**Background**

A university neurotechnology laboratory studies how people steer a machine with their own signals while a camera helps with aiming. It needs a small desktop robotic arm with five axes and a gripper, which picks up table tennis balls and sets them down. The laboratory's technical team will build the arms and look after them.

**Goals**

- Pick 40 mm balls, or objects of up to 0.1 kg, off the bench as far as 500 mm from the arm's vertical axis, over a sector of 250°.
- Open to at least 70 mm, so that the camera may be 15 mm out to either side of a ball.
- Grip with up to 15 N and report the force on the object.
- Move one ball a minute and set it down within 5 mm of its target.
- Hold any pose for ten minutes.
- Know at switch-on how the arm stands, without sweeping the bench to find out.

**Constraints**

- Five arms a year.
- Rest on no more than 200 x 200 mm of bench, and weigh no more than 12 kg, for one person to lift.
- Stand unfixed on a level bench with the arm held at full reach. The benches also have four holes for M8 bolts, 100 x 60 mm apart, for rougher work.
- Run from the laboratory's 12 V, 120 W supply and take commands by USB.
- Have a stop button on the arm and a connection for a second one out of its reach. One failed switching element must not prevent a stop. With power cut, the arm must not fall freely.
- People sit beside it in a dry, clean room: no finger may get caught in the drives.
- The maker is a small machine shop. It has no moulds or press tools, and one fitter assembles each arm.

---

**1. The arm's own weight sets the loads**

A 0.1 kg object held 614 mm from the shoulder asks for only 0.1 x 9.81 x 0.614 = 0.6 N m. With links, motors and gripper, the level arm needs an estimated 7.1 N m at the shoulder, 3.0 at the elbow and 1.0 at the wrist. Mass far out therefore matters more than strength.

**2. Link lengths for a ball on the bench**

The links are 228, 172 and 140.5 mm long, and the fingers reach 105 mm past the roll flange. With the hand pointing 45° down and the ball 85 mm past the flange, the wrist stands 179 mm high. The first two links then put the ball about 559 mm out.

**3. A heavy foot keeps the arm standing**

The foot is a steel plate, 200 mm square and 20 mm thick, of about 5.6 kg. Its corners are cut off 46 mm along each side, which saves 0.7 kg. Stretched level with its load, the whole 10.8 kg has its centre of mass 7.1 / (10.8 x 9.81) = 67 mm out, 33 mm inside the edge. A full 175 mm square would be 0.8 kg lighter, but would leave only 15 mm, and less than 3 N pressing down on the held object would tip the arm. The larger plate in aluminium would be 3.7 kg lighter and put the centre of mass about 101 mm out, just past the edge, so the arm would fall over. Four M8 threads suit the bench holes.

**4. Motors in the links, lying lengthwise**

Motors at the base with belts would make the links lighter. But the elbow and wrist motors, 0.37 kg each, add only about 1.5 N m at the shoulder, which has 4.3 N m to spare. Belts would also couple the axes and need tensioning. A motor set crosswise on the outside of the elbow would stand out over 100 mm. So both of these 40 mm motors lie along their links and turn the joints through bevel gears.

Each link is a pair of 3 mm aluminium 6061 plates, 30 mm deep and 42 mm apart, which leaves 1 mm on each side of a 40 mm motor. At the spool screws, bending reaches about 11 MPa. The plates run 0.5 mm from the shoulder cheeks, so their screws are countersunk.

**5. Torque, axis by axis**

| Axis | Motor and last stage | Gives | Needs |
|---|---|---|---|
| Turntable | 1.5 N m, 104:20 | 7.4 N m | acceleration and friction |
| Shoulder | 4 N m, 57:19 | 11.4 N m | 7.1 N m |
| Elbow | 4 N m, 27:18 | 5.5 N m | 3.0 N m |
| Wrist | 4 N m, 27:18 | 5.5 N m | 1.0 N m |
| Roll | 0.6 N m, direct | 0.6 N m | at most 0.2 N m, taking the 0.4 kg gripper as 50 mm off the axis |

- In a stall the shoulder reaches 16 N m, or 16 / 0.0228 = 700 N on a tooth. On a 10 mm face at module 0.8 that is about 280 MPa at the pinion's root, hence 42CrMo4 with hardened pinion teeth.
- The elbow's bevel pinion sees an estimated 540 MPa at the joint's 8 N m peak. Both bevel pairs are bought case-hardened, and the current limit holds the motor to that peak. A knock against the end stops may exceed it, and has yet to be worked out.
- The elbow housing passes its 8 N m into the far plate by two 3 mm dowels 16.3 mm apart: 490 N, or 69 MPa each.
- The turntable's two 25 x 42 mm bearings stand 24 mm apart, so 7.1 N m loads each with about 300 N.

**6. Leads through the turning axis**

Eighteen leads cross the turntable. A slip ring would allow endless turning, but 250° is enough. The leads pass up a 16 mm bore in the spindle, from a spiral in the box, with 440 mm free between their clips. At the ±153° stops they twist by 153 / 0.44 = 348° a metre. Further out, those for the wrist, roll and gripper run in a cable chain, and a sleeved loop gives slack for the roll.

**7. A parallel grip that measures itself**

Pivoting jaws would meet objects of different widths at different angles and upset the force reading. One finger therefore slides 86 mm on two 4 mm rods, driven by an M6 x 1 screw. The thread's lead angle of 3.4° is below its friction angle, 6.6° even at a friction of 0.1, so the grip holds without current.

The object sits 52 mm beside the screw, and the bushes are only 7 and 9.5 mm long. At a friction of 0.2 they add 2 x 0.2 x 52 / 8.25 = 2.5 N for each newton at the pad. The 0.05 N m motor gives about 80 N at the nut and so about 20 N at the pad. Four film pads behind the fixed finger's face add up to the grip force wherever the object touches between them.

**8. Angles measured after the gears**

Shoulder, elbow and wrist have absolute magnetic sensors on their output shafts. The turntable has a geared ten-turn potentiometer. A step of 0.022° moves the ball 0.24 mm. Roll and gripper have no absolute sensors, and must move to their home switches to find their zero.

**9. Stopping without brakes**

Brakes would add mass at each joint. Instead, a stop opens a relay and a transistor in series, each on its own channel, and further relays short the four large motors. The arm should then only creep down, to its stops or the bench.

**Making, at five a year**

- *Laser-cut, then drilled:* foot, base plate, link plates, deck, floor and panels. All are flat; only the small clip and the guards round the bevel gears are bent.
- *Milled 6061:* cheeks, gear housings, motor mount, roll block and gripper plates.
- *Turned:* spindle, disc, spool, shafts, bushes and spacers. Gears are turned and hobbed.
- *Sawn bar and channel:* legs, posts and clip post.
- *Printed PA12:* the three sensor caps, thin shells with ledges inside.
- *Reamed together:* the far plates of links 1 and 2 with their housings and mount. These become matched sets and can't be swapped.
- *Bought:* gear motors, bearings, bevel gears, chain, switches and plugs. The circuit boards are etched and populated.

**Assembly and service**

1. Join foot, legs and box floor. Build the deck with bearings, fixed gear, spindle and controller, and fit it.
2. Build the elbow drive on the bench, and link 1 round it and the shoulder spool.
3. Press the shoulder pinion into the far cheek, with its bearing's inner ring backed through the cheek's eye. Bring the cheek up 18 mm aside, slide the teeth into mesh, and add the near cheek with its motor.
4. Fit the disc, set it on the spindle, and join the other links outward.
5. Build the gripper, run it end to end, and screw it to the roll flange.
6. Fit sensors and chain. Thread the leads with bare ends, crimp them, test at low current, and close the panels.

For service, the panels come off with two screws each, and the gripper's leads part at one plug.

**Check against the brief**

The finger covers and roll sensor below are not yet in the model that follows; both hold up its release.

- Ball on the bench at 500 mm: met, 559 mm.
- 0.1 kg: met; every holding torque is below its motor's rating.
- Sector of 250°: met, 296° with the controller 5° short of both stops.
- Opening of 70 mm: 86 mm without the gripper's bellows, which may cost no more than 16 mm of it; not settled until that is worked out.
- Grip of 15 N: 20 N calculated; to be tested, as it depends on bush friction.
- Force reported: met by the four pads; calibration to be tested.
- One ball a minute: met by calculation. Turning out and back takes 11 s, the grip 10 s and lifting about 5 s. At 6 mm/s the gripper is slow.
- Within 5 mm: to be tested. The sensors resolve it, but gear play remains.
- Ten-minute hold: to be tested for motor heat; 7.1 N m against 11.4 rated at the shoulder.
- Pose known at switch-on: not met yet. The four axes that swing the arm are known, but roll and gripper must home, which needs free room round the hand. The roll needs an absolute sensor in place of its home switch, whose lead it must take over, as the bundle through the turntable is full. Its place on the roll spindle has to be worked out; the gripper then homes within its own length.
- Bench area: met, 200 x 200 mm.
- 12 kg: to be weighed with covers and roll sensor on. Without them the estimates are 10.7 to 11.7 kg, which leaves little to spare.
- Standing unfixed: met at rest by the estimated masses, with the centre of mass 33 mm inside the edge. The covers and roll sensor will add weight far out, so this sum must be redone with them, and the arm then tested. About 7 N pressing down on the held object still tips the stretched arm, so work at full reach needs the four M8 bolts, whose threads match the bench.
- 12 V, 120 W and USB: met; all motors at their limits take 6.3 A of 10 A. Motor voltage under load is to be tested.
- Stop: met, with two channels, a button on the base and a plug for a second one.
- No free fall: to be tested, as there are no brakes.
- Fingers in the drives: not met yet; to be tested with a test finger once covered. The gear meshes are guarded, but the gripper's screw is open, its sliding finger closes on the end plate, and folding links can pinch. Screw and rods together need a bellows on each side of the sliding finger, and elbow and wrist need soft sleeves over their folds; the stroke, the fold angles and the room beside the cable chain that these cost have to be worked out.
- Five a year without moulds or press tools: met, as none of the pieces made needs them. Whether one fitter can manage every step alone is to be tried on the first arm.

design.py (build123d, millimetres) builds the pieces and their assembly, and ends with product, the parts list, where each made piece names the folder of its shop programs. Its other words: bodies: what moves as one, the first standing still; joins: how the copies of a body hold; joints: a tree, each at 0 in the pose drawn; stops: copies that meet at the end of a range; loops: pins that close a linkage; couples: gears, screws, belts and cables; cables: drawn only; order: each copy with the way it comes from, and how far; show: about six seconds of the product at work; yearly: how many are made in a year; spec: the ratings, loads, sizes and flows of such a product; turn: leaves its place by turning; drives: what moves each axis; tools: tool points with their payload; tolerances: datums, sizes and fits that matter, by piece. Part 1 of 5:

FILE: design.py
"""Five-axis bench arm with a screw gripper.

Links are drawn from the side: x along the link, y across it (the arm folds toward -y), z toward the cable chain.
A hinge (elbow or wrist) is drawn from its axis: x back along the link that carries its drive, z as for the link.
The gripper is drawn from the roll flange: x toward the fingertips, z toward the fixed finger.
"""
import math
from typing import NamedTuple

from build123d import *


UP, DOWN, RIGHT, LEFT, BACK, FRONT = (0, 0, 1), (0, 0, -1), (1, 0, 0), (-1, 0, 0), (0, 1, 0), (0, -1, 0)
STANDS = (Align.CENTER, Align.CENTER, Align.MIN)
HANGS = (Align.CENTER, Align.CENTER, Align.MAX)

# Metric screws. Set screws, nuts and all screws above the deck go in with medium thread locker
PITCH = {2: 0.4, 2.5: 0.45, 3: 0.5, 4: 0.7, 5: 0.8, 6: 1, 8: 1.25}
CLEARANCE = {2: 2.4, 2.5: 2.9, 3: 3.4, 4: 4.5, 5: 5.5}
SUNK_HEAD = {2: 3.8, 2.5: 4.7, 3: 5.5, 4: 8.4}  # ISO 7046
SUNK_RIM = 0.2
LEAD_IN = 0.3
PRESS = 0.03
SEAT = 0.01  # the interference of a bearing ring or a dowel
SLIP = 0.05


def polar(radius, angle):
    return radius * math.cos(math.radians(angle)), radius * math.sin(math.radians(angle))


def circle_of(diameter, count=4, start=45):
    return [polar(diameter / 2, start + 360 * k / count) for k in range(count)]


def corners(x, y):
    return [(x, y), (-x, y), (-x, -y), (x, -y)]


def level(points, z):
    return [(x, y, z) for x, y in points]


def shifted(points, by):
    return [(x + by[0], y + by[1]) for x, y in points]


class Holes(NamedTuple):
    """Holes of one size. The depth is that of the full diameter, or of the thread."""
    at: list
    along: tuple
    d: float
    depth: float
    kind: str = "drilled"  # or "tapped", "reamed"
    blind: bool = False
    sink: float = 0
    fine: float = 0  # pitch, if not coarse

    @property
    def pitch(self):
        return self.fine or PITCH[self.d]

    @property
    def drill(self):
        return round(self.d - self.pitch, 2) if self.kind == "tapped" else round(self.d - 0.2, 1) if self.kind == "reamed" else self.d

    @property
    def drilled(self):
        return self.depth + (2 * self.pitch if self.kind == "tapped" else 0.6 if self.kind == "reamed" else 0)


def clear(size, at, along, depth):
    return Holes(at, along, CLEARANCE[size], depth)


def sunk(size, at, along, depth, under=0):
    return Holes(at, along, CLEARANCE[size], depth, sink=SUNK_HEAD[size] + 2 * (SUNK_RIM + under))


def tapped(size, at, along, depth, fine=0):
    return Holes(at, along, size, depth, "tapped", fine=fine)


def blind(size, at, along, reach):
    """Tapped for a screw that enters by `reach`."""
    return Holes(at, along, size, round(reach + 1.5 * PITCH[size], 2), "tapped", True)


def reamed(d, at, along, depth, blind=False):
    """With a lead-in at its mouth."""
    return Holes(at, along, d, depth, "reamed", blind, d + 2 * LEAD_IN)


def other_end(holes):
    return holes._replace(at=[tuple(Vector(p) + Vector(holes.along) * holes.depth) for p in holes.at], along=tuple(-Vector(holes.along)))


class StopGroove(NamedTuple):
    """An arc in which a pin runs; it meets the ends at the angles `start` and `end`."""
    radius: float
    pin: float
    width: float
    depth: float
    start: float
    end: float


class Plugs(NamedTuple):
    """A series of JST plugs. ends: what a socket is longer than its row of pins."""
    name: str
    pitch: float
    ends: float
    width: float
    socket_h: float
    height: float
    amperes: float


class PClip(NamedTuple):
    """reach: from its screw to the leads."""
    bore: float
    width: float
    reach: float
    hole: float

    @property
    def radius(self):
        return self.bore / 2 + P_CLIP_T


# Bearings: bore, outside, width
SPINDLE_BEARING = (25, 42, 9)  # 6905
SHOULDER_BEARING = (8, 16, 5)  # 688
GEAR_BEARING = (10, 22, 6)  # 6900, beside the shoulder gear
SOCKET_BEARING = (15, 21, 4)  # 6702
HINGE_BEARING = (15, 24, 5)  # F6802
PINION_BEARING = (12, 21, 5)  # 6801
ROLL_BEARING = (8, 16, 5)  # F688
THRUST_BEARING = (6, 13, 5)  # 686, at the head of the lead screw
SCREW_BEARING = (4, 9, 4)  # 684, at its foot
BEARING_FLANGE = 1.1  # flanges are 2 larger than the outer ring

# Gears
PRESSURE_ANGLE = 20
BACKLASH = 0.06  # modules taken off each tooth

# 40 mm planetary gear motors of the first four axes
MOTOR_D, MOTOR_CAN, MOTOR_RING = 40, 36, 38.5
MOTOR_HEAD, TURNTABLE_HEAD = 41, 35  # gearhead lengths for 300:1 and 100:1
MOTOR_LENGTH, MOTOR_RING_LENGTH, MOTOR_FRONT, MOTOR_REAR = 58, 21, 12, 8.5
MOTOR_BOSS, MOTOR_BOSS_H, MOTOR_PCD, MOTOR_THREAD = 20, 2, 28, 8
MOTOR_SHAFT, MOTOR_REACH, TURNTABLE_REACH = 8, 18, 21  # the turntable's shaft reaches through the teeth of its pinion
KEY, KEY_LENGTH, KEY_SEAT, KEY_WAY, KEY_FROM = 3, 14, 1.8, 1.4, 2.5  # DIN 6885 form A, in the size that the gearheads come with
KEY_MIDDLE = MOTOR_REACH - KEY_FROM - KEY_LENGTH / 2  # from the shaft's tip
SOCKET, SOCKET_GAP, SOCKET_BORE = 15, 3.5, MOTOR_SHAFT + 0.02  # the keyed end of each pinion shaft, and its mouth from the motor's face
SOCKET_DEPTH, KEYWAY_DEPTH, KEYWAY_TO = MOTOR_REACH - SOCKET_GAP + 0.5, KEY_FROM + KEY_LENGTH - 1 - SOCKET_GAP, MOTOR_SHAFT / 2 + KEY_WAY
KEY_RELIEF = 3.5  # a cross hole that the keyway runs out into
MOTOR_TAG, MOTOR_TAG_H = 14, 6
MOTOR_PILOT, MOTOR_PILOT_H, MOTOR_RECESS = MOTOR_BOSS + SLIP, MOTOR_BOSS_H + 0.5, MOTOR_D + 0.4
MOTOR_SCREWS = circle_of(MOTOR_PCD)

# Stand
FOOT, FOOT_T, FOOT_CUT, FOOT_CHAMFER = 200, 20, 46, 0.5
BASE, BASE_T = 154, 5
LEG_H, LEG_FLANGE, LEG_WALL, LEG_LENGTH, LEG_X = 43, 26, 3, 146, 52
STRIP_T = 2
LEG_BOLT = (14, 60)  # from the web's back, and from the middle
LEG_BOLTS = corners(LEG_X + LEG_BOLT[0], LEG_BOLT[1])
LEG_HOLES = [(LEG_BOLT[0], side * LEG_BOLT[1]) for side in (1, -1)]
LEG_Z = FOOT_T + BASE_T
FOOT_TAPS = tapped(5, level(LEG_BOLTS, FOOT_T), DOWN, FOOT_T)  # tapped through
BENCH_TAPS = tapped(8, level(corners(50, 30), 0), UP, FOOT_T)  # for bolts from under the bench, when it works at full reach
LEG_LOWER = clear(5, level(LEG_HOLES, 0), UP, LEG_WALL)
LEG_UPPER = clear(4, level(LEG_HOLES, LEG_H), DOWN, LEG_WALL)

# Box
BOX, BOX_H, PANEL_T = 160, 60, 2
BOX_Z = LEG_Z + LEG_H + STRIP_T
DECK_Z = BOX_Z + BOX_H  # its upper face
INSIDE = BOX - 2 * PANEL_T
FLOOR_T, DECK_T = 5, 6
POST_W, POST_D, POST_H = 10, 20, BOX_H - FLOOR_T - DECK_T
POST_X, POST_Y, POST_SCREW = (INSIDE - POST_W) / 2, (INSIDE - POST_D) / 2, 5
POST_SCREWS = corners(POST_X, POST_Y - POST_SCREW)
PANEL_SCREW_Z, SIDE_SCREW_Z = 50.5, 30
GLAND_AT, GLAND_THREAD, GLAND_H = (36, 63), 16, 20
STOP_AT, STOP_HOLE = (0, 28), 16.2  # 16 mm stop button in the rear panel
STOP_D, STOP_NECK, STOP_COLLAR, STOP_COLLAR_H, STOP_HEAD, STOP_HEAD_H, STOP_RISE, STOP_NUT_H = 16, 9.5, 20, 5, 30, 14, 27, 4
STOP_DEEP, STOP_BLOCK_W, STOP_BLOCK_L, STOP_TABS, STOP_TAB = 28, 8.8, 17.8, 13.3, (2.8, 0.5, 6)
FLOOR_HEADS_UNDER = 0.4  # the packing strips lie under these heads
FLOOR_SUNK = sunk(4, level(POST_SCREWS, 0), UP, FLOOR_T, FLOOR_HEADS_UNDER)
FLOOR_TAPS = tapped(4, level(LEG_BOLTS, 0), UP, FLOOR_T)
FLOOR_GLAND = tapped(GLAND_THREAD, level([GLAND_AT], 0), UP, FLOOR_T, fine=1.5)
POST_HOLES = [blind(4, [(0, -POST_SCREW, 0)], UP, 11 + FLOOR_HEADS_UNDER), blind(4, [(0, -POST_SCREW, POST_H)], DOWN, 11),
              blind(3, [(0, POST_D / 2, PANEL_SCREW_Z - FLOOR_T)], FRONT, 6), tapped(3, [(POST_W / 2, 0, SIDE_SCREW_Z - FLOOR_T)], LEFT, POST_W)]
PANEL_SUNK = sunk(3, [(side * POST_X, PANEL_SCREW_Z, PANEL_T) for side in (1, -1)], DOWN, PANEL_T)
SIDE_SUNK = sunk(3, [(side * POST_Y, SIDE_SCREW_Z, PANEL_T) for side in (1, -1)], DOWN, PANEL_T)

# Controller: hangs under the deck, parts downward
BOARD_T, STANDOFF, STANDOFF_AF, STANDOFF_THREAD = 1.6, 12, 5.5, 6
BOARD_W, BOARD_FRONT, BOARD_REAR, BOARD_NOTCH, BOARD_CORNER = 128, -72, 52, 56, 3
BOARD_SCREWS = [(side * x, y) for x, y in ((58, -66), (58, 46), (32, -30)) for side in (1, -1)]
XH, PH, SUPPLY_PITCH = Plugs("XH", 2.5, 4.9, 5.75, 7, 10, 3), Plugs("PH", 2, 3.9, 4.5, 6, 8, 2), 5
PLUG_SERIES = {2: XH, 3: PH, 4: XH, 6: PH}  # by poles: XH for motor wires and the stop, PH for the fine cores of screened leads
MOTOR_PLUGS = {axis: (42.5 - 17 * k, -65) for k, axis in enumerate(("turntable", "shoulder", "elbow", "wrist", "grip"))}
ROLL_PLUG = (-39, -65)
ANGLE_PLUGS = {axis: (39, 8 + 9 * k) for k, axis in enumerate(("shoulder", "elbow", "wrist"))}
SENSOR_PLUGS = {name: (56, 8 + 9 * k) for k, name in enumerate(("grip force", "grip home", "roll home", "turntable angle"))}
SERIAL_PLUG, REMOTE_PLUG, STOP_PLUG, SUPPLY_PLUG = (-37, 28), (-37, 37), (-37, 46), (-53, 32)
SUPPLY_SOCKET, SUPPLY_PLUG_SIZE = (12, 8.6, 12), (10, 15, 10)
SHUNT_VOLTS = 0.5  # a bridge chops its current at this drop, which keeps gears, shafts and screws under 0.6 of yield in a stall
SHUNTS = {"turntable": 0.5, "shoulder": 0.36, "elbow": 0.36, "wrist": 0.5, "grip": 0.75, "roll": 0.62}  # ohms

# Axis 1, turntable
DISC, DISC_T, DISC_GAP = 160, 15, 2.5
DISC_Z = DECK_Z + DISC_GAP
DISC_WEB, DISC_RECESS, DISC_PILOT = 6, 154, 24
DISC_CEILING = DISC_T - DISC_WEB
KEY_HOLE, KEY_HOLE_Z = 5.5, 5.8
TURNTABLE_MODULE, FIXED_TEETH, TURNTABLE_TEETH, FIXED_GEAR_T = 1, 104, 20, 5
FIXED_GEAR_RECESS, FIXED_GEAR_WEB = 96, 4  # the spindle's flange, its screws and the disc's stop pin run over this recess, clear at any thickness of the deck
TURNTABLE_CENTRES = TURNTABLE_MODULE * (FIXED_TEETH + TURNTABLE_TEETH) / 2
MOTOR_ANGLE = 228.5
POT_ANGLE = MOTOR_ANGLE - 32 * 360 / FIXED_TEETH  # behind the turntable motor
MOTOR_RING_T, MOTOR_RING_SPIGOT = 4.5, 3  # the spigot sets the centres of the gears
PINION_LIFT, PINION_HUB, PINION_H, PINION_HOLE = 1, 14, 9.8, 16
DRIVE_HUB, DRIVE_PINION_H, DIMPLE, DIMPLE_DEPTH = 15, 18, 3.1, 0.8  # a key drives the turntable's pinion; its set screw enters a dimple in the shaft and only keeps it on
PINION_SET_Z = DISC_GAP + KEY_HOLE_Z - PINION_LIFT
TURN_LIMIT, TURN_STOP_R, TURN_PIN, TURN_PIN_L, GEAR_PIN_L = 153, 43, 6, 12, 10  # a pin in the disc meets one of two in the fixed gear
GEAR_PIN_ANGLE = 180 - TURN_LIMIT - 2 * math.degrees(math.asin(TURN_PIN / 2 / TURN_STOP_R))
POT_D, POT_H, POT_BUSH, POT_SHAFT, POT_REACH = 22, 19, 10, 6, 16.5
HOUSING_D, HOUSING_H, HOUSING_LIP, HOUSING_LIP_BORE = 50, 33, 2, 38.5
HOUSING_FLANGE, HOUSING_FLANGE_T, HOUSING_PCD = 72, 9, 61
BEARING_SPACING = 24  # leaves the leads room to bend under the spindle
LOWER_BEARING_Z = DECK_Z - HOUSING_H + HOUSING_LIP
BEARING_PROUD = LOWER_BEARING_Z + BEARING_SPACING + SPINDLE_BEARING[2] - DECK_Z  # centres the fixed gear
DECK_RELIEF = 0.5  # spigot and bearing stand clear of the fixed gear, so that its screws clamp the deck at any thickness of the sheet
SLEEVE_COLLAR, SLEEVE_COLLAR_T = 38, 3  # centres the sleeve until the spindle is in
SPINDLE_BORE, SPINDLE_FLANGE, SPINDLE_FLANGE_T, SPINDLE_SHOULDER, SPINDLE_THREAD, SPINDLE_NUT_T = 16, 50, 6, 30, 7, 6
SPINDLE_Z = LOWER_BEARING_Z - SPINDLE_THREAD
SPINDLE_SEAT = DISC_Z + DISC_CEILING - SPINDLE_Z
SPINDLE_SCREWS = corners(19.5, 6)
DECK_SUNK = sunk(4, level(POST_SCREWS, DECK_T), DOWN, DECK_T)
DECK_TAPS = tapped(3, level(BOARD_SCREWS, DECK_T), DOWN, DECK_T)
HOUSING_SCREWS = circle_of(HOUSING_PCD, start=MOTOR_ANGLE)
DECK_HOLES = clear(4, level(HOUSING_SCREWS, DECK_T), DOWN, DECK_T)
HOUSING_TAPS = tapped(4, level(HOUSING_SCREWS, HOUSING_H - DECK_T), DOWN, HOUSING_FLANGE_T)
FIXED_GEAR_SUNK = sunk(4, level(circle_of(HOUSING_PCD, start=0), FIXED_GEAR_WEB), DOWN, FIXED_GEAR_WEB)
COVERED_STUDS = [polar(math.hypot(x, y), math.degrees(math.atan2(y, x)) - MOTOR_ANGLE) for x, y in BOARD_SCREWS if math.hypot(x, y) < FIXED_GEAR_RECESS / 2]
FIXED_GEAR_STUDS = clear(4, level(COVERED_STUDS, FIXED_GEAR_WEB), DOWN, FIXED_GEAR_WEB)  # room for the studs of the two standoffs under the gear
SPINDLE_TAPS = tapped(4, level(SPINDLE_SCREWS, SPINDLE_SEAT), DOWN, SPINDLE_FLANGE_T)
PINION_TAP = tapped(3, [(PINION_HUB / 2, 0, PINION_SET_Z)], LEFT, PINION_HUB / 2 - 2)
DRIVE_PINION_TAP = tapped(3, [(-DRIVE_HUB / 2, 0, PINION_SET_Z)], RIGHT, DRIVE_HUB / 2 - 3)
FIXED_GEAR_PINS = reamed(TURN_PIN - SEAT, level([polar(TURN_STOP_R, side * GEAR_PIN_ANGLE - MOTOR_ANGLE) for side in (1, -1)], FIXED_GEAR_WEB), DOWN, FIXED_GEAR_WEB)
DISC_PIN = reamed(TURN_PIN - PRESS, [(-TURN_STOP_R, 0, DISC_CEILING)], UP, DISC_WEB)

# Nylon P-clips
P_CLIP_T, LEAD_CLIP, HARNESS_CLIP = 1.2, PClip(4.8, 9.5, 9, 3.2), PClip(12, 10, 14, 4.4)
P_CLIP_BITE = 6 - 2 * P_CLIP_T
BLOCK_CLIP, LID_CLIP = (25, 7), (3.5, -16.5)  # their screws, at both ends of the loop over the roll axis
CLIP_TURN = 75  # from the roll axis: both clips aim the loop at the far side
DISC_CLIP = (-38, -12)  # keeps the wires of the turntable and shoulder motors off the upper arm
DISC_CLIP_TAP = tapped(3, level([DISC_CLIP], DISC_T), DOWN, DISC_WEB)

# Twist loop of axis 1: the leads are clipped to the floor and to a post on the disc, and lie between in a spiral that winds and unwinds
LOOP_OUTER, LOOP_INNER, LOOP_START, LOOP_STEPS, LOOP_BEND = 58, 36, 200, 10, 14  # 440 of free length: 350 degrees a metre at the stops, even if the spiral lay still
FLOOR_CLIP = tapped(4, level([polar(LOOP_OUTER + HARNESS_CLIP.reach, LOOP_START)], FLOOR_T), DOWN, FLOOR_T)
CLIP_POST_T, CLIP_POST_H, CLIP_POST_L, CLIP_POST_SCREW = 6, 12, 46, 20
CLIP_POST_HEADS_UNDER = 0.4  # the spindle's flange lies under these heads
CLIP_POST_X = -HARNESS_CLIP.radius - CLIP_POST_T / 2
CLIP_POST_TAPS = [blind(3, [(0, side * CLIP_POST_SCREW, 0) for side in (1, -1)], UP, 6 + CLIP_POST_HEADS_UNDER),
                  tapped(4, [(CLIP_POST_T / 2, HARNESS_CLIP.reach, CLIP_POST_H / 2)], LEFT, CLIP_POST_T)]
DISC_POST = sunk(3, [(CLIP_POST_X, y, DISC_CEILING) for _, y, _ in CLIP_POST_TAPS[0].at], UP, DISC_WEB, CLIP_POST_HEADS_UNDER)

# Links
SHOULDER_Z = 204
LINK_1, LINK_2, LINK_3 = 228, 172, 140.5
LINK_1_ANGLE, LINK_2_ANGLE, LINK_3_ANGLE = 175, 80.5, -16.5
LINK_DEPTH, PLATE_T = 30, 3
EAR = LINK_DEPTH / 2
INNER = 21  # half the room between the side plates
OUTER = INNER + PLATE_T
SIDE_PLAY = 0.5

# Axis 2, shoulder
CHEEK_W, CHEEK_R, CHEEK_T = 50, 30, 8
CHEEK_H = SHOULDER_Z - DISC_Z - DISC_T
CHEEK_Y = OUTER + SIDE_PLAY
CHEEK_SCREW, CHEEK_EYE, FAR_EYE, PINION_EYE = 19, 13.5, 19, 18.5
SHOULDER_LOW, SHOULDER_HIGH = 185, 25  # link 1 at its stops, from level
SHOULDER_MODULE, SHOULDER_TEETH, SHOULDER_PINION_TEETH, SHOULDER_GEAR_T = 0.8, 57, 19, 10
SHOULDER_CENTRES = SHOULDER_MODULE * (SHOULDER_TEETH + SHOULDER_PINION_TEETH) / 2
SHOULDER_TIP, SHOULDER_PINION_TIP = (SHOULDER_MODULE * (teeth + 2) for teeth in (SHOULDER_TEETH, SHOULDER_PINION_TEETH))
SHOULDER_PINION_T, PINION_STEP, PINION_NECK, PINION_COLLAR_Z, PINION_FLOAT = 10.4, 13, 12, 12, 0.2  # the pinion is cut on a shaft with a bearing in each cheek
SHOULDER_PINION_Z = -INNER - (SHOULDER_PINION_T - SHOULDER_GEAR_T) / 2
SHOULDER_SOCKET_Z = CHEEK_Y + CHEEK_T - SOCKET_GAP
SOCKET_SEAT = SOCKET_BEARING[1] + SEAT  # the pinion's near bearing is pressed up to its collar, and floats in the cheek
NECK_SHIFT = 18  # the far cheek comes up so far aside, where the gear passes the pinion's neck, and then slides into mesh
SPOOL, SPOOL_T, SPOOL_WAIST, SPOOL_PILOT, GEAR_PILOT, SPOOL_PCD = 28, 8, 14, 10, 12, 20
SPOOL_END = CHEEK_Y + SHOULDER_BEARING[2]
SPOOL_SCREWS = circle_of(SPOOL_PCD)
SPOOL_TAPS = [tapped(3, level(SPOOL_SCREWS, INNER), DOWN, SPOOL_T), tapped(3, level(SPOOL_SCREWS, SHOULDER_GEAR_T - INNER), UP, SPOOL_T),
              blind(4, [(0, 0, SPOOL_END)], DOWN, 7.2)]
SHOULDER_STOP = StopGroove(16, 5, 5.6, 4.5, 180 - SHOULDER_LOW, 180 - SHOULDER_HIGH)  # the gear's dowel runs in the far cheek
GEAR_DOWEL_L = 16
SHOULDER_GEAR_HOLES = [clear(3, level(SPOOL_SCREWS, 0), UP, SHOULDER_GEAR_T), reamed(SHOULDER_STOP.pin - SEAT, [(SHOULDER_STOP.radius, 0, 0)], UP, SHOULDER_GEAR_T)]
MESH_GUARD_W, MESH_GUARD_TOP, MESH_GUARD_FOOT, MESH_GUARD_T, MESH_GUARD_GAP = 34, -20, -43, 15, 1  # fills the nips of the shoulder gears
MESH_GUARD_SCREWS = [(side * 13.6, -33) for side in (1, -1)]
MESH_GUARD_TAPS = blind(3, level(MESH_GUARD_SCREWS, 0), UP, 6)
CHEEK_TAPS = blind(4, [(side * CHEEK_SCREW, -CHEEK_H, CHEEK_T / 2) for side in (1, -1)], BACK, 10)
CHEEK_SUNK = sunk(3, level(shifted(MOTOR_SCREWS, (0, -SHOULDER_CENTRES)), 0), UP, CHEEK_T)
CHEEK_GUARD = sunk(3, level(MESH_GUARD_SCREWS, CHEEK_T), DOWN, CHEEK_T)
MOTOR_AT, POT_AT = polar(TURNTABLE_CENTRES, MOTOR_ANGLE), polar(TURNTABLE_CENTRES, POT_ANGLE)
DISC_SPINDLE = sunk(4, level(SPINDLE_SCREWS, DISC_T), DOWN, DISC_WEB)
DISC_CHEEKS = sunk(4, level(corners(CHEEK_SCREW, CHEEK_Y + CHEEK_T / 2), DISC_CEILING), UP, DISC_WEB)
DISC_MOTOR = sunk(3, level(shifted(circle_of(MOTOR_PCD, start=MOTOR_ANGLE + 45), MOTOR_AT), DISC_CEILING), UP, DISC_WEB)
DISC_PINION = reamed(MOTOR_BOSS, [(*MOTOR_AT, DISC_T)], DOWN, DISC_WEB)
DISC_ACCESS = Holes([(HOUSING_PCD / 2, 0, DISC_T)], DOWN, 10, DISC_WEB)  # over the screws of the fixed gear
DISC_POT = tapped(POT_BUSH, [(*POT_AT, DISC_CEILING)], UP, DISC_WEB, fine=0.75)
DISC_KEY = Holes([(*polar(DISC / 2, MOTOR_ANGLE), KEY_HOLE_Z)], (*polar(-1, MOTOR_ANGLE), 0), KEY_HOLE, (DISC - DISC_RECESS) / 2 + 1)
MOTOR_RING_HOLES = clear(3, level(MOTOR_SCREWS, MOTOR_RING_T), DOWN, MOTOR_RING_T)

# Angle sensors on the far side of the three pitch axes
SENSOR_W, SENSOR_TAIL, SENSOR_LIFT = 26, 45, 9
SENSOR_PINS_X, SENSOR_SOCKET_BACK, SENSOR_SOCKET_L, SENSOR_PLUG_L, SENSOR_PLUG_H = 14, 1.35, 7.6, 9.6, 4.8  # side-entry JST PH
SENSOR_POSTS, SENSOR_HOLE = [(40, 10), (40, -10)], 3.7  # spigots on both posts centre the chip on the axis
SENSOR_POST, SPIGOT, SPIGOT_L = 6, 4, PLATE_T - 0.2
SENSOR_POST_TAP = blind(2.5, [(0, 0, SENSOR_LIFT)], DOWN, 4.4)
MAGNET, MAGNET_T, HOLDER, HOLDER_H, HOLDER_PILOT, HOLDER_PILOT_L = 6, 2.5, 8, 3.3, 4, 2
MAGNET_POCKET = MAGNET + SLIP
CHEEK_SENSOR = reamed(SPIGOT, [(y, -x, CHEEK_T) for x, y in SENSOR_POSTS], DOWN, CHEEK_T)

# A cap over each sensor board stands on screws of its own. It slides onto the board's nose, and holds that in a slot beside the chip
SHELL_WALL, SHELL_ROOM, SHELL_CORNER, SHELL_GAP = 1.5, 16, 4, 0.5
SHELL_W = SENSOR_W + 2 * (SHELL_GAP + SHELL_WALL)
SHELL_BOSS, SHELL_WELL, SHELL_FOOT = 8, 5.6, 2.2
SHELL_SLIDE, SHELL_LEDGE, SHELL_PLAY = 3, 1.2, 0.25
SHELL_LEAD_X, SHELL_LEAD_W = 33, 8  # the notch for the lead
SHELL_NOSE_TO, SHELL_NOSE_GAP = 27, 0.6  # at a hinge its nose clears the turning cap, and lands on it before the chip meets the magnet
HINGE_SHELL_TAIL, HINGE_SHELL_SCREWS = 62, [(31, 7.5), (55, -6)]
SHOULDER_SHELL_TAIL, SHOULDER_SHELL_SCREWS = 50, [(20, side * 17.5) for side in (1, -1)]
CHEEK_SHELL = blind(2.5, [(y, -x, CHEEK_T) for x, y in SHOULDER_SHELL_SCREWS], DOWN, 3)

# Axes 3 and 4, elbow and wrist
PLATE_END = [(38, EAR), (22, -2.5), (27.5, -EAR)]  # the second slant lets the hinge fold both ways
FOLD, PLATE_NOSE = {1: 121, 2: 112}, 19  # the end of each far plate stops the next link both ways
HINGE_SCREWS, WING_SCREW = [(31, -7.5), (47, -10.3)], (47, 10.3)
HINGE_DOWELS, DOWEL, DOWEL_L = [(25.5, -4), (40, 3.5)], 3, 8  # in the far plate
WRIST_FACE, ELBOW_FACE = 43, 78.5  # from the hinge's axis to its motor's face
HINGE_NOSE = INNER - SIDE_PLAY
HINGE_LENGTH, HINGE_FORK, HINGE_BORE, HINGE_RECESS = 51, 20, 16, 26.6
HINGE_BOSS_ROOM = MOTOR_BOSS + 0.6  # the motor centres on the pinion shaft before its screws are tightened
BEARING_FACE = HINGE_NOSE - HINGE_BEARING[2]
FORK_W = 2 * BEARING_FACE + 0.4
BEVEL_MODULE, BEVEL_TEETH, BEVEL_PINION_TEETH, BEVEL_FACE = 1, 27, 18, 4.5
WHEEL_FRONT, WHEEL_HUB, BEVEL_FRONT, BEVEL_HUB, BEVEL_SET = 7.2, 22, 10.2, 13, 17.3
BEVEL_HEX, BEVEL_STUB = 7, 8  # the hexagon drives the pinion, and its set screw only keeps it on
PINION_WAIST, PINION_LAND = 10, 3  # the elbow's long shaft gives a little between its bearing and the motor
HINGE_SHAFT_END, HINGE_COLLAR, HINGE_WAIST, HINGE_LANDS = 22, 17, 12, (3, 4.5)
CROSS_PIN, CROSS_PIN_L, CROSS_PIN_WALL, CROSS_PIN_Z = 3, 20, 0.6, 12.4  # ISO 8752, through the hub behind the wheel's teeth
CAP_T, CAP_BOSS, CAP_OUTER_PCD, CAP_INNER_PCD = 3, 17.8, 23, 10
CAP_FROM = HINGE_NOSE + SLIP  # the cap is drawn onto the shaft's end, not onto the bearing
CAP_DOWELS, CAP_DOWEL, CAP_DOWEL_OUT = circle_of(CAP_INNER_PCD, 2, 90), 2.5, 2.5  # they carry the torque into the cap
ELBOW_PIN, WRIST_PIN = (teeth * 360 / BEVEL_TEETH for teeth in (20, 7))  # the wheel's cross pin from the mesh
MOUNT_T = 10
MOUNT_SCREWS, MOUNT_DOWELS = ([(ELBOW_FACE - MOUNT_T / 2, side * y) for side in (1, -1)] for y in (9, 3.5))
GUARD_T, GUARD_HALF, GUARD_END, GUARD_EAR, GUARD_TAB = 0.5, 20, 22, 8, 4.6  # a strip round the fork shuts the bevel gears in
GUARD_SCREW, GUARD_BACK, GUARD_RELIEF = (32, 12.3), (25, 16), 0.4  # the slotted screw holds its tab
ANGLE_HOLE, ELBOW_LEAD, WRIST_LEAD = 4, (54, 6), (36, 6.5)  # the elbow's hole stands 2 further out, clear of the housing
LEAD_WAY_END, LEAD_WAY_W, LEAD_WAY_DEPTH = (38.5, -EAR - 1), 6, 8  # takes the wrist's angle lead out at the back
HINGE_SIDE_TAPS = {side: [blind(3, level(HINGE_SCREWS[:1], side * INNER), (0, 0, -side), 5),
                          tapped(3, level([HINGE_SCREWS[1], WING_SCREW], side * INNER), (0, 0, -side), 6)] for side in (1, -1)}
HINGE_DOWEL_HOLES = reamed(DOWEL - SEAT, level(HINGE_DOWELS, -INNER), UP, DOWEL_L - PLATE_T + 0.5, True)
HINGE_GUARD_TAPS = [blind(2.5, level([GUARD_SCREW], HINGE_NOSE), DOWN, 4.5), blind(2.5, [(GUARD_BACK[0], -EAR, side * GUARD_BACK[1]) for side in (1, -1)], BACK, 4.5)]
HINGE_MOTOR_HOLES = clear(3, [(WRIST_FACE, y, z) for y, z in MOTOR_SCREWS], LEFT, WRIST_FACE - HINGE_FORK)
HINGE_SHAFT_TAPS = [blind(2.5, level(circle_of(CAP_INNER_PCD), side * HINGE_SHAFT_END), (0, 0, -side), 7) for side in (1, -1)]
HINGE_SHAFT_DOWELS = [reamed(CAP_DOWEL - SEAT, level(CAP_DOWELS, side * HINGE_SHAFT_END), (0, 0, -side), DOWEL_L - CAP_DOWEL_OUT, True) for side in (1, -1)]
HINGE_SHAFT_PIN = Holes([(HINGE_BEARING[0] / 2, 0, -CROSS_PIN_Z)], LEFT, CROSS_PIN, HINGE_BEARING[0])
CAP_OUTER = sunk(2.5, level(circle_of(CAP_OUTER_PCD, start=0), CAP_T), DOWN, CAP_T)
CAP_INNER = sunk(2.5, level(circle_of(CAP_INNER_PCD), CAP_T), DOWN, CAP_T + OUTER - HINGE_SHAFT_END)
CAP_DOWEL_HOLES = reamed(CAP_DOWEL + SEAT, level(CAP_DOWELS, HINGE_SHAFT_END - OUTER), UP, CAP_DOWEL_OUT + 0.2, True)
MOUNT_HOLES = clear(3, level(MOTOR_SCREWS, 0), UP, MOUNT_T)
MOUNT_TAPS = [blind(3, [(side * INNER, y, MOUNT_T / 2) for _, y in MOUNT_SCREWS], (-side, 0, 0), 5) for side in (1, -1)]
MOUNT_DOWEL_HOLES = HINGE_DOWEL_HOLES._replace(at=[(-INNER, y, MOUNT_T / 2) for _, y in MOUNT_DOWELS], along=RIGHT)

# Cable chain: its first pivot and the heading of each link, from level
CHAIN_PITCH, CHAIN_H, CHAIN_W, CHAIN_INSIDE, CHAIN_WALL, CHAIN_PIN = 20.5, 15, 16.5, 10, 1.5, 6
CHAIN_SPACER, CHAIN_SCREW, CHAIN_KEY_HOLE = 5.6, 2, 4
CHAIN_SLEEVE, CHAIN_SLEEVE_BORE, CHAIN_SLEEVE_L = 3.1, 2.1, (CHAIN_W - CHAIN_INSIDE) / 2 + 0.15  # the screw clamps the sleeve and leaves the link free
CHAIN_START = (-112.5, 213.5)
CHAIN_HEADINGS = [186, 171, 176, 183, 150, 161, 90, 61, 87, 84, 77, 84, 108, 45, 7, -4, -13, -26, -13, -8]
CHAIN_DRILLED = (1, 3, 9, 11, 16, 19)
CHAIN_ANCHORS = {1: (1, 3), 2: (9,), 3: (16, 19)}  # the pivots that are screwed to each link; pivot 11 is free, so that the chain can bow when the wrist folds back
CHAIN_SPACER_TAP = blind(CHAIN_SCREW, [(0, 0, CHAIN_SPACER)], DOWN, 4.6)
CHAIN_BEND = 85
CHAIN_Z = OUTER + CHAIN_SPACER + CHAIN_W / 2
CHAIN_PIVOTS = [CHAIN_START]
for heading in CHAIN_HEADINGS:
    CHAIN_PIVOTS += shifted([polar(CHAIN_PITCH, heading)], CHAIN_PIVOTS[-1])

# Holes for the leads in links 2 and 3, and their linings
LEAD_HOLE, LEAD_HOLES = 7, {2: (58.5, -7.5), 3: (27, -8.5)}
LINING = 0.5

# Wire clamp and bundle clip on link 1
CLAMP_AT, CLAMP_W, CLAMP_L, CLAMP_T, CLAMP_SCREW, CLAMP_GROOVE, CLAMP_GROOVE_H = (71.5, -2.3), 7, 20, 3, 6.7, 8, 1.6
CLAMP_SCREWS = [(0, side * CLAMP_SCREW) for side in (1, -1)]
CLAMP_SUNK = sunk(2.5, level(CLAMP_SCREWS, CLAMP_T), DOWN, CLAMP_T)
CLIP_X, CLIP_W, CLIP_T = 74, 8, 1
CLIP_LINE, CLIP_RADII = [(0, 0), (8, 0), (8, 13.5), (22, 13.5), (35.5, 0), (43, 0)], [1.5, 6.5, 6.5, 1.5]
CLIP_SCREWS = (3.5, 39.5)

# Axis 5, roll
ROLL_MOTOR, ROLL_MOTOR_LENGTH, ROLL_HEAD, ROLL_ENCODER, ROLL_BOSS = 25, 66, 25, 11, 7
ROLL_MOTOR_PLUG, ROLL_PLUG_R, ROLL_BOARD_Z = (4.5, 14, 8), 15, 3 - ROLL_MOTOR_LENGTH  # on the encoder's board
SMALL_SHAFT, SMALL_FLAT, SMALL_REACH, SMALL_PCD, SMALL_THREAD = 4, 3.5, 12.5, 17, 5  # both small gear motors
BLOCK_X, BLOCK_L = 94, 40
ROLL_PLATE_T, ROLL_PLATE_SCREW, BLOCK_SCREWS = 6, 11, corners(10.5, 11.5)
BLOCK_ROOM, BLOCK_ROOM_L = 21, 15.1  # round the coupling
POCKET_Z, POCKET_W, POCKET_FROM, POCKET_TO, POCKET_DEPTH = 17, 9, 10, 34, 27
COUPLING, COUPLING_GAP, COUPLING_NOSE, COUPLING_PILOT = 18, 0.8, 10.4, 2.5
JAW_T, JAW_FACE, JAW_SLIT, JAW_HINGE, JAW_CUT = 5, SMALL_FLAT - SMALL_SHAFT / 2, 2, 2, 0.8  # a screw draws the coupling's jaw onto the flat of the motor's shaft
JAW_SCREW, JAW_SEAT, JAW_SEAT_W, JAW_SEAT_R = 4.2, 4, 5.5, 1.6  # the screw's place and the seat of its head
ROLL_PIN, ROLL_PIN_L, ROLL_PIN_WALL, ROLL_PIN_Z = 2.5, 16, 0.5, 10.5  # ISO 8752, through coupling and spindle: it drives the spindle and keeps it in
COUPLING_L = BLOCK_ROOM_L - BEARING_FLANGE - COUPLING_GAP
COVER_T, COVER_SCREWS = 1, [(5, 16), (37, 16)]
FLANGE, FLANGE_T, FLANGE_PILOT, FLANGE_PILOT_H, FLANGE_PCD, FLANGE_GROOVE = 28, 5, 10, 2, 20, 0.6  # four M3 on a 20 circle, 10 pilot
ROLL_SPINDLE_L = LINK_3 - BLOCK_X - (SMALL_REACH - ROLL_PLATE_T) - 0.5
ROLL_LIMIT = 152
ROLL_STOP = StopGroove(11, DOWEL, 3.4, 3, 90 - ROLL_LIMIT, 90 + ROLL_LIMIT)  # a pin in the flange runs in the block
HOME, HOME_L, HOME_GAP, HOME_Z, HOME_LEAD = 5, 25, 0.3, -18.5, 4  # inductive home switches, set by their nuts; they sense aluminium at 0.6
ROLL_PLATE_HOLES = [sunk(3, level(circle_of(SMALL_PCD, 2, 0), ROLL_PLATE_T), DOWN, ROLL_PLATE_T), clear(3, level(BLOCK_SCREWS, ROLL_PLATE_T), DOWN, ROLL_PLATE_T),
                    reamed(ROLL_BOSS + SLIP, [(0, 0, ROLL_PLATE_T)], DOWN, ROLL_PLATE_T), Holes([(-HOME_Z - 1, 0, ROLL_PLATE_T)], DOWN, HOME_LEAD, ROLL_PLATE_T)]
ROLL_PLATE_TAPS = [blind(2.5, [(side * INNER, y, ROLL_PLATE_T / 2) for y in (ROLL_PLATE_SCREW, -ROLL_PLATE_SCREW)], (-side, 0, 0), 5) for side in (1, -1)]
JAW_HOLES = [clear(2.5, [(-JAW_SEAT, JAW_SCREW, JAW_T / 2)], RIGHT, JAW_SEAT + JAW_FACE - JAW_SLIT), tapped(2.5, [(JAW_FACE, JAW_SCREW, JAW_T / 2)], RIGHT, COUPLING / 2 - JAW_FACE)]
COUPLING_PIN = Holes([(COUPLING / 2, 0, ROLL_PIN_Z - COUPLING_GAP)], LEFT, ROLL_PIN, COUPLING)
ROLL_SPINDLE_PIN = Holes([(ROLL_BEARING[0] / 2, 0, BLOCK_X + ROLL_PIN_Z - LINK_3)], LEFT, ROLL_PIN, ROLL_BEARING[0])
FLANGE_TAPS = tapped(3, level(circle_of(FLANGE_PCD), 0), DOWN, FLANGE_T)
FLANGE_PIN = reamed(DOWEL - SEAT, [(0, ROLL_STOP.radius, -FLANGE_T)], UP, FLANGE_T)

# Gripper
BACK_T, BACK_W, BACK_HALF, BACK_SCREW = 5, 30, 55, 9
SCREW_X, ROD_SPACING, ROD, LEAD_SCREW = 21, 21, 4, 6
RODS = [(SCREW_X + side * ROD_SPACING / 2, 0) for side in (1, -1)]
BACK_SCREWS = [(BACK_T / 2, side * BACK_SCREW) for side in (1, -1)]
GRIPPER_DEPTH, END_T, END_COVER_T = 36, 4, 3
# The lead screw is always pulled: in a grip by its collar on the bearing in the fixed finger, and at full opening by its foot nut on the bearing under the end plate's lip.
# Both outer rings slide, so that no thrust goes round by the screws of the back plate
SCREW_COLLAR, COLLAR_ROOM, THRUST_SEAT, THRUST_EYE = 7.5, 8.5, 5.5, 11
END_LIP, END_EYE, SCREW_PLAY, SCREW_STUB = 1, 7.5, 0.2, 2.5
END_SCREWS = [(31, side * BACK_SCREW) for side in (1, -1)]
GRIP_MODULE, GRIP_TEETH, GRIP_GEAR_T, GRIP_HUB, GRIP_GEAR_H, GRIP_GEAR_LIFT = 0.8, 31, 3.5, 11, 8, 0.5
GRIP_MOTOR_AT = (SCREW_X, -GRIP_MODULE * GRIP_TEETH)
GRIP_HEAD, GRIP_HEAD_L, GRIP_CAN, GRIP_CAN_L, GRIP_BELL_L, GRIP_BOSS, GRIP_TAG = 26.5, 18, 27.5, 32, 5.5, 10, 11
CASE_T, LID_T, CASE_FAR, CASE_CORNER = 7, 7.5, 18, 4
CASE_FLOOR, LID_ROOF, CASE_POCKET = 4, 1.5, 27.6
CASE_POCKETS = [(SCREW_X, 0), GRIP_MOTOR_AT]
LID_SCREWS, ROOT_SCREWS = [(32.5, -12), (31.5, 14)], shifted(corners(6, 7), (SCREW_X, 0))
FINGER_W, FINGER_TIP, FINGER_CHAMFER, FINGER_HEEL = 20, 105, 4, 5.5
CARRIAGE_T, BUSH, BUSH_FLANGE, BUSH_FLANGE_T = 3, 7, 9, 3
BUSH_PITCH, BUSH_SEAT, BUSH_THREAD, BUSH_NUT, BUSH_NUT_T = 0.75, 1.8, 3.5, 10, 3  # the rear bush is longer, and held by a nut
NUT, NUT_FLANGE, NUT_FLANGE_T, NUT_H = 8.5, 11, 2.5, 7
PAD_X, PAD_L, PAD_T = 49, 50, 8
ROOT_T, ROOT_END, BLADE_T, LEAF_T, FACE_T = 10, 35, 3, 2, 2.5
FILM, FILM_T, FILMS = 8, 0.5, [(x, side * 6) for x in (50, 98) for side in (1, -1)]  # the face rests on four force pads, whose sum is the grip
FACE_SCREWS, FACE_SLEEVE, FACE_SLEEVE_BORE, FACE_PLAY = [(55, 0), (93, 0)], 3.2, 2.1, 0.1  # two sleeved screws guide the face in the leaf and keep it on, so that the pads are only ever pressed
FACE_FLOAT = 0.3  # under the heads of these screws, so that they leave the pads unloaded at any thickness of the leaf
BLADE_Z, STACK_X = FACE_T + FILM_T + LEAF_T, ROOT_END + 0.5
STACK_SCREWS = [(41, 5), (41, -5)]
FORCE_X, FORCE_BODY, FORCE_FOOT, FORCE_HOLE = 73, (14.5, 12, 10), (29, 2), 4.5
FORCE_NECK, FORCE_NECK_BORE, FORCE_NECK_L = 4.3, 3.4, 4.4  # the amplifier's neck lines the hole for the pads' tails
FORCE_SCREWS = [(FORCE_X + side * 11, 0) for side in (1, -1)]
WEB_T, WEB_W, WEB_FROM, WEB_SCREWS, WEB_HOME = 3, 24, -19, (-13, 40), (15, -9)
GRIPPER_PLUG, GRIPPER_PLUG_AT = (14, 25, 8), (15, 30)  # all leads of the gripper part here
CARRIAGE_Z, ROOT_Z = BUSH_FLANGE_T - BACK_HALF, BACK_HALF - ROOT_T
STROKE = ROOT_Z - CARRIAGE_Z - CARRIAGE_T - PAD_T
GRIP_GEAR_Z = BACK_HALF + CASE_FLOOR + GRIP_GEAR_LIFT
GRIP_SET_Z = (GRIP_GEAR_T + GRIP_GEAR_H) / 2
SCREW_NECK = 4.8  # passes the nut
ROD_PLAY = 0.5  # endwise
ROD_L = 2 * BACK_HALF + END_T - ROD_PLAY

BACK_SUNK = sunk(3, level(circle_of(FLANGE_PCD), BACK_T), DOWN, BACK_T)
BACK_PILOT = reamed(FLANGE_PILOT, [(0, 0, BACK_T)], DOWN, BACK_T)
BACK_TAPS = [*(blind(size, [(end * BACK_HALF, y, x) for x, y in BACK_SCREWS], (-end, 0, 0), 5.5) for size, end in ((2, 1), (2.5, -1))),
             blind(2, [(-z, BACK_W / 2, BACK_T / 2) for z in WEB_SCREWS], FRONT, 5)]
END_HOLES = [clear(2, level(BACK_SCREWS, 0), UP, END_T), Holes([(SCREW_X, 0, 0)], UP, END_EYE, END_T), reamed(ROD + 0.02, level(RODS, 0), UP, END_T), tapped(2.5, level(END_SCREWS, 0), UP, END_T)]
END_COVER_EYE = Holes([(SCREW_X, 0, END_COVER_T)], DOWN, 8, END_COVER_T, sink=12)  # its cone stands clear of the bearing, and only keeps it from falling out
END_COVER_SUNK = [sunk(2, level(BACK_SCREWS, 0), UP, END_COVER_T), sunk(2.5, level(END_SCREWS, 0), UP, END_COVER_T)]
CASE_HOLES = [clear(2.5, level(BACK_SCREWS, CASE_T), DOWN, CASE_T), tapped(2.5, level(LID_SCREWS, CASE_T), DOWN, CASE_T),
              Holes([(SCREW_X, 0, CASE_FLOOR)], DOWN, COLLAR_ROOM, CASE_FLOOR), reamed(GRIP_BOSS + SLIP, [(*GRIP_MOTOR_AT, CASE_FLOOR)], DOWN, CASE_FLOOR)]
CASE_ROOT = sunk(2.5, level(ROOT_SCREWS, CASE_FLOOR), DOWN, CASE_FLOOR)
CASE_MOTOR = sunk(3, level(shifted(circle_of(SMALL_PCD, 2, 90), GRIP_MOTOR_AT), CASE_FLOOR), DOWN, CASE_FLOOR)
LID_HOLES = clear(2.5, level(BACK_SCREWS + LID_SCREWS, 0), UP, LID_T)
LID_TAP = blind(3, [(*LID_CLIP, LID_T)], DOWN, P_CLIP_BITE)
GRIP_GEAR_TAP = tapped(3, [(GRIP_HUB / 2, 0, GRIP_SET_Z)], LEFT, GRIP_HUB / 2 - 1)
CARRIAGE_HOLES = [reamed(BUSH, level(RODS, 0), UP, CARRIAGE_T), reamed(NUT, [(SCREW_X, 0, 0)], UP, CARRIAGE_T)]
FINGER_HOLES = [reamed(ROD + 0.02, level(RODS, ROOT_T), DOWN, ROOT_T), Holes([(SCREW_X, 0, ROOT_T)], DOWN, THRUST_EYE, ROOT_T), blind(2.5, level(ROOT_SCREWS, ROOT_T), DOWN, 6),
                clear(2.5, level(STACK_SCREWS, BLADE_Z + BLADE_T), DOWN, BLADE_T), tapped(2, level(FORCE_SCREWS, BLADE_Z + BLADE_T), DOWN, BLADE_T),
                Holes(level([(FORCE_X, 0), *FACE_SCREWS], BLADE_Z + BLADE_T), DOWN, FORCE_HOLE, BLADE_T)]
LEAF_HOLES = [tapped(2.5, level(STACK_SCREWS, LEAF_T), DOWN, LEAF_T), Holes(level(FACE_SCREWS, LEAF_T), DOWN, FACE_SLEEVE + FACE_PLAY, LEAF_T),
              Holes([(FORCE_X, 0, 0)], UP, FORCE_HOLE, LEAF_T, sink=FORCE_HOLE + 2 * LEAD_IN)]
FACE_TAPS = tapped(2, level(FACE_SCREWS, FACE_T), DOWN, FACE_T)
WEB_SUNK = sunk(2, [(BACK_T / 2, z, 0) for z in WEB_SCREWS], UP, WEB_T)
WEB_TAP = tapped(HOME, [(*WEB_HOME, 0)], UP, WEB_T, fine=0.5)

SIDE = Rot(90, 0, 0)
SHOULDER = Pos(0, 0, SHOULDER_Z) * SIDE
LINKS = {1: SHOULDER * Rot(0, 0, LINK_1_ANGLE)}
LINKS[2] = LINKS[1] * Pos(LINK_1, 0) * Rot(0, 0, LINK_2_ANGLE - LINK_1_ANGLE)
LINKS[3] = LINKS[2] * Pos(LINK_2, 0) * Rot(0, 0, LINK_3_ANGLE - LINK_2_ANGLE)
ELBOW, WRIST = LINKS[1] * Pos(LINK_1, 0) * Rot(0, 0, 180), LINKS[2] * Pos(LINK_2, 0) * Rot(0, 0, 180)
GRIPPER = LINKS[3] * Pos(LINK_3, 0) * Rot(-90, 0, 0)
CHAIN = [SIDE * Pos(*pivot, CHAIN_Z) * Rot(0, 0, heading) for pivot, heading in zip(CHAIN_PIVOTS, CHAIN_HEADINGS)]
ANCHORS = {link: [tuple(round(v, 1) for v in (LINKS[link].inverse() * CHAIN[k]).position)[:2] for k in pivots] for link, pivots in CHAIN_ANCHORS.items()}
BLOCK_HOLES = {"rear": [blind(3, [(0, y, z) for z, y in BLOCK_SCREWS], RIGHT, 6), Holes([(0, 0, HOME_Z + 1)], RIGHT, HOME_LEAD, POCKET_FROM + 2)],
               "front": [tapped(HOME, [(BLOCK_L, 0, HOME_Z)], LEFT, BLOCK_L - POCKET_TO + 3, fine=0.5)],
               "under": [blind(2.5, [(x, -EAR, z) for x, z in COVER_SCREWS], BACK, 4), Holes([(COUPLING_GAP + JAW_T / 2, -EAR, JAW_SCREW)], BACK, 5, EAR - BLOCK_ROOM / 2 + 3),
                         Holes([(ROLL_PIN_Z, -EAR, 0)], BACK, 4, LINK_DEPTH)],
               "near": [reamed(SPIGOT, [(ANCHORS[3][1][0] - BLOCK_X, ANCHORS[3][1][1], OUTER)], DOWN, PLATE_T, True)],
               "top": [blind(3, [(BLOCK_CLIP[0], EAR, BLOCK_CLIP[1])], FRONT, P_CLIP_BITE)]}


class Plate(NamedTuple):
    """A link's side plate: its outline past the ear, its laser-cut holes (x, y, diameter) and its drilled ones."""
    end: list
    cut: list
    holes: list


def from_hinge(length, points):
    return [(length - x, -y) for x, y in points]


def stop_end(fold):
    """The end of a plate that the next link's plate meets flat, when it is folded so far either way."""
    along, across = polar(1, 180 - fold)
    corner, nose = EAR * (1 + along) / across, (PLATE_NOSE * across - EAR) / along
    return [(corner, EAR), (PLATE_NOSE, nose), (PLATE_NOSE, -nose), (corner, -EAR)]


def side_plate(link, near):
    face, inward = (PLATE_T, DOWN) if near else (0, UP)
    on_face = lambda kind, size, points: kind(size, level(points, face), inward, PLATE_T)
    on_back = lambda kind, size, points: other_end(on_face(kind, size, points))
    at_hinge = lambda points: from_hinge(LINK_1 if link == 1 else LINK_2, points)
    end = [(BLOCK_X, -EAR), (BLOCK_X, EAR)] if link == 3 else at_hinge(PLATE_END if near else stop_end(FOLD[link]))
    if link == 1:
        cut = [(*at_hinge([ELBOW_LEAD])[0], ANGLE_HOLE)]
        holes = [on_face(sunk, 3, SPOOL_SCREWS + at_hinge(HINGE_SCREWS + MOUNT_SCREWS + [WING_SCREW] * (not near))), on_back(reamed, SPOOL_PILOT if near else GEAR_PILOT, [(0, 0)])]
        if near:
            holes += [on_face(tapped, 2.5, shifted(CLAMP_SCREWS, CLAMP_AT)), blind(2, [(CLIP_X + x, EAR, PLATE_T / 2) for x in CLIP_SCREWS], FRONT, 4)]
        else:
            holes += [on_face(reamed, SHOULDER_STOP.pin, [(SHOULDER_STOP.radius, 0)])]
    else:
        clocked = (ELBOW_PIN + LINK_1_ANGLE - LINK_2_ANGLE) if link == 2 else (WRIST_PIN + LINK_2_ANGLE - LINK_3_ANGLE)
        cut, holes = [(0, 0, CAP_BOSS + 0.2)], [on_face(tapped, 2.5, circle_of(CAP_OUTER_PCD, start=clocked))]
    if link == 2:
        cut += [(22, -5, 5), (*LEAD_HOLES[2], LEAD_HOLE), (*at_hinge([WRIST_LEAD])[0], ANGLE_HOLE)] if near else []
        holes += [on_face(sunk, 3, at_hinge(HINGE_SCREWS + [WING_SCREW]))]
    if link == 3:
        cut += [(58.5, -5.5, 5), (*LEAD_HOLES[3], LEAD_HOLE)] if near else []
        holes += [on_face(sunk, 2.5, [(BLOCK_X - ROLL_PLATE_T / 2, side * ROLL_PLATE_SCREW) for side in (1, -1)])]
    if near:
        holes += [on_face(reamed, SPIGOT, [p for p in ANCHORS[link] if p[0] < end[1][0]])]
    elif link < 3:
        holes += [on_face(reamed, SPIGOT, at_hinge(SENSOR_POSTS)), on_face(tapped, 2.5, at_hinge(HINGE_SHELL_SCREWS)),
                  on_back(reamed, DOWEL + SEAT, at_hinge(HINGE_DOWELS + MOUNT_DOWELS * (link == 1)))]
    return Plate(end, cut, holes)


PLATES = {(link, near): side_plate(link, near) for link in (1, 2, 3) for near in (True, False)}


# Features
def aim(point, z_dir, x_dir=None):
    return Plane(origin=point, x_dir=x_dir, z_dir=z_dir).location


def mouths(holes, lift=0):
    """Where the screws of these holes bear."""
    return [aim(p, -Vector(holes.along)) * Pos(0, 0, lift) for p in holes.at]


def drill(*groups):
    for holes in groups:
        with Locations(*mouths(holes)):
            Cylinder(holes.d / 2, holes.depth, align=HANGS, mode=Mode.SUBTRACT)
            if holes.blind:
                Cylinder(holes.drill / 2, holes.drilled, align=HANGS, mode=Mode.SUBTRACT)
                with Locations((0, 0, -holes.drilled)):
                    Cone(0, holes.drill / 2, 0.3 * holes.drill, align=HANGS, mode=Mode.SUBTRACT)
            if holes.sink:
                Cone(holes.d / 2, holes.sink / 2, (holes.sink - holes.d) / 2, align=HANGS, mode=Mode.SUBTRACT)


def bore(diameter, start, depth, along=UP):
    with Locations(aim(start, along)):
        Cylinder(diameter / 2, depth, align=STANDS, mode=Mode.SUBTRACT)


def seat(diameter, start, depth, along=UP):
    """A bore with a lead-in."""
    bore(diameter, start, depth, along)
    with Locations(aim(start, along)):
        Cone(diameter / 2 + LEAD_IN, diameter / 2, LEAD_IN, align=STANDS, mode=Mode.SUBTRACT)


def stepped(steps, z=0, lead_in=LEAD_IN, inside=False):
    """The line (radius, z) of a turned face: steps of (diameter, length) from z upward, each standing corner chamfered."""
    line, sign = [], -1 if inside else 1
    for k, (d, length) in enumerate(steps):
        for other, end, way in ((k - 1, z, 1), (k + 1, z + length, -1)):
            proud = sign * (d - steps[other][0]) / 2 if 0 <= other < len(steps) else lead_in
            edge = min(lead_in, proud, length / 3) if proud > 0 and d else 0
            corner = [(d / 2 - sign * edge, end), (d / 2, end + way * edge)][::way] if edge else [(d / 2, end)]
            line += [p for p in corner if not line or math.dist(p, line[-1]) > 1e-6]
        z += length
    return line


class Turned(NamedTuple):
    """A turned blank: its outer and inner line, both rising."""
    outside: list
    inside: list


def turned(outside, inside=(), z=0, lead_in=LEAD_IN):
    return Turned(stepped(outside, z, lead_in), stepped(inside or [(0, sum(length for _, length in outside))], z, lead_in, True))


def half_section(blank):
    with BuildSketch(Plane.XZ) as section:
        Polygon(*blank.outside, *blank.inside[::-1], align=None)
    return section.sketch


def tooth_gap(module, teeth):
    """The gap between two involute teeth, on +x."""
    pitch = module * teeth / 2
    base, root, tip = pitch * math.cos(math.radians(PRESSURE_ANGLE)), pitch - 1.25 * module, pitch + 1.1 * module
    involute = lambda r: math.tan(a := math.acos(min(base / r, 1))) - a
    flank = lambda r, side: polar(r, side * math.degrees((math.pi / 2 + BACKLASH) / teeth + involute(r) - involute(pitch)))
    start = max(base, root)
    with BuildSketch() as gap:
        with BuildLine():
            for side in (1, -1):
                ThreePointArc(flank(start, side), flank(pitch, side), flank(tip, side))
                Line(flank(tip, side), (tip + module, 0))
                if root < base:
                    Line(flank(root, side), flank(base, side))
            Line(flank(root, 1), flank(root, -1))
        make_face()
    return gap.sketch


def tooth_gaps(module, teeth, z=0, gap_on_x=False):
    gap = tooth_gap(module, teeth)
    with BuildSketch(Plane.XY.offset(z)) as gaps:
        with PolarLocations(0, teeth, 0 if gap_on_x else 180 / teeth):
            add(gap)
    return gaps.sketch


def flat(across, diameter, z, length):
    with Locations((across - diameter / 2, 0, z)):
        Box(diameter, diameter, length, align=(Align.MIN, Align.CENTER, Align.MIN), mode=Mode.SUBTRACT)


def key_relief(mouth, outside):
    return Holes([(outside / 2, 0, mouth - KEYWAY_DEPTH)], LEFT, KEY_RELIEF, outside / 2 - 2)


def keyway(mouth, outside):
    """In a socket that opens toward +z."""
    drill(key_relief(mouth, outside))
    with Locations((0, 0, mouth)):
        Box(KEYWAY_TO, KEY, KEYWAY_DEPTH, align=(Align.MIN, Align.CENTER, Align.MAX), mode=Mode.SUBTRACT)


def groove_outline(stop):
    short = 2 * math.degrees(math.asin((stop.width - stop.pin) / 4 / stop.radius))
    with BuildSketch() as outline:
        with BuildLine(mode=Mode.PRIVATE) as middle:
            CenterArc((0, 0), stop.radius, stop.start + short, stop.end - stop.start - 2 * short)
        SlotArc(middle.edge(), stop.width)
    return outline.sketch


def hex_outline(across):
    """With a flat on +x."""
    with BuildSketch() as outline:
        RegularPolygon(across / 2, 6, major_radius=False, rotation=30)
    return outline.sketch


# Stand and box
def foot_outline():
    with BuildSketch() as outline:
        Rectangle(FOOT, FOOT)
        chamfer(outline.vertices(), FOOT_CUT)
    return outline.sketch


def make_foot_plate():
    with BuildPart() as foot:
        extrude(foot_outline(), FOOT_T, UP)
        chamfer(foot.edges().group_by(Axis.Z)[-1], FOOT_CHAMFER)
        drill(FOOT_TAPS, BENCH_TAPS)
    return foot.part


def make_base_plate():
    with BuildPart() as plate:
        Box(BASE, BASE, BASE_T, align=STANDS)
        with Locations(*LEG_BOLTS):
            Hole(CLEARANCE[5] / 2)
    return plate.part


def make_leg():
    with BuildPart() as leg:
        with BuildSketch(Plane.XZ):
            Rectangle(LEG_FLANGE, LEG_H, align=Align.MIN)
            with Locations((LEG_WALL, LEG_WALL)):
                Rectangle(LEG_FLANGE, LEG_H - 2 * LEG_WALL, align=Align.MIN, mode=Mode.SUBTRACT)
        extrude(amount=LEG_LENGTH / 2, both=True)
        drill(LEG_LOWER, LEG_UPPER)
    return leg.part


def make_packing_strip():
    with BuildPart() as strip:
        Box(LEG_FLANGE, LEG_LENGTH, STRIP_T, align=(Align.MIN, Align.CENTER, Align.MIN))
        with Locations(*LEG_HOLES):
            Hole(CLEARANCE[4] / 2)
    return strip.part


def make_floor():
    with BuildPart() as floor:
        Box(INSIDE, INSIDE, FLOOR_T, align=STANDS)
        drill(FLOOR_SUNK, FLOOR_TAPS, FLOOR_GLAND, FLOOR_CLIP)
    return floor.part


def make_post():
    with BuildPart() as post:
        Box(POST_W, POST_D, POST_H, align=STANDS)
        drill(*POST_HOLES)
    return post.part
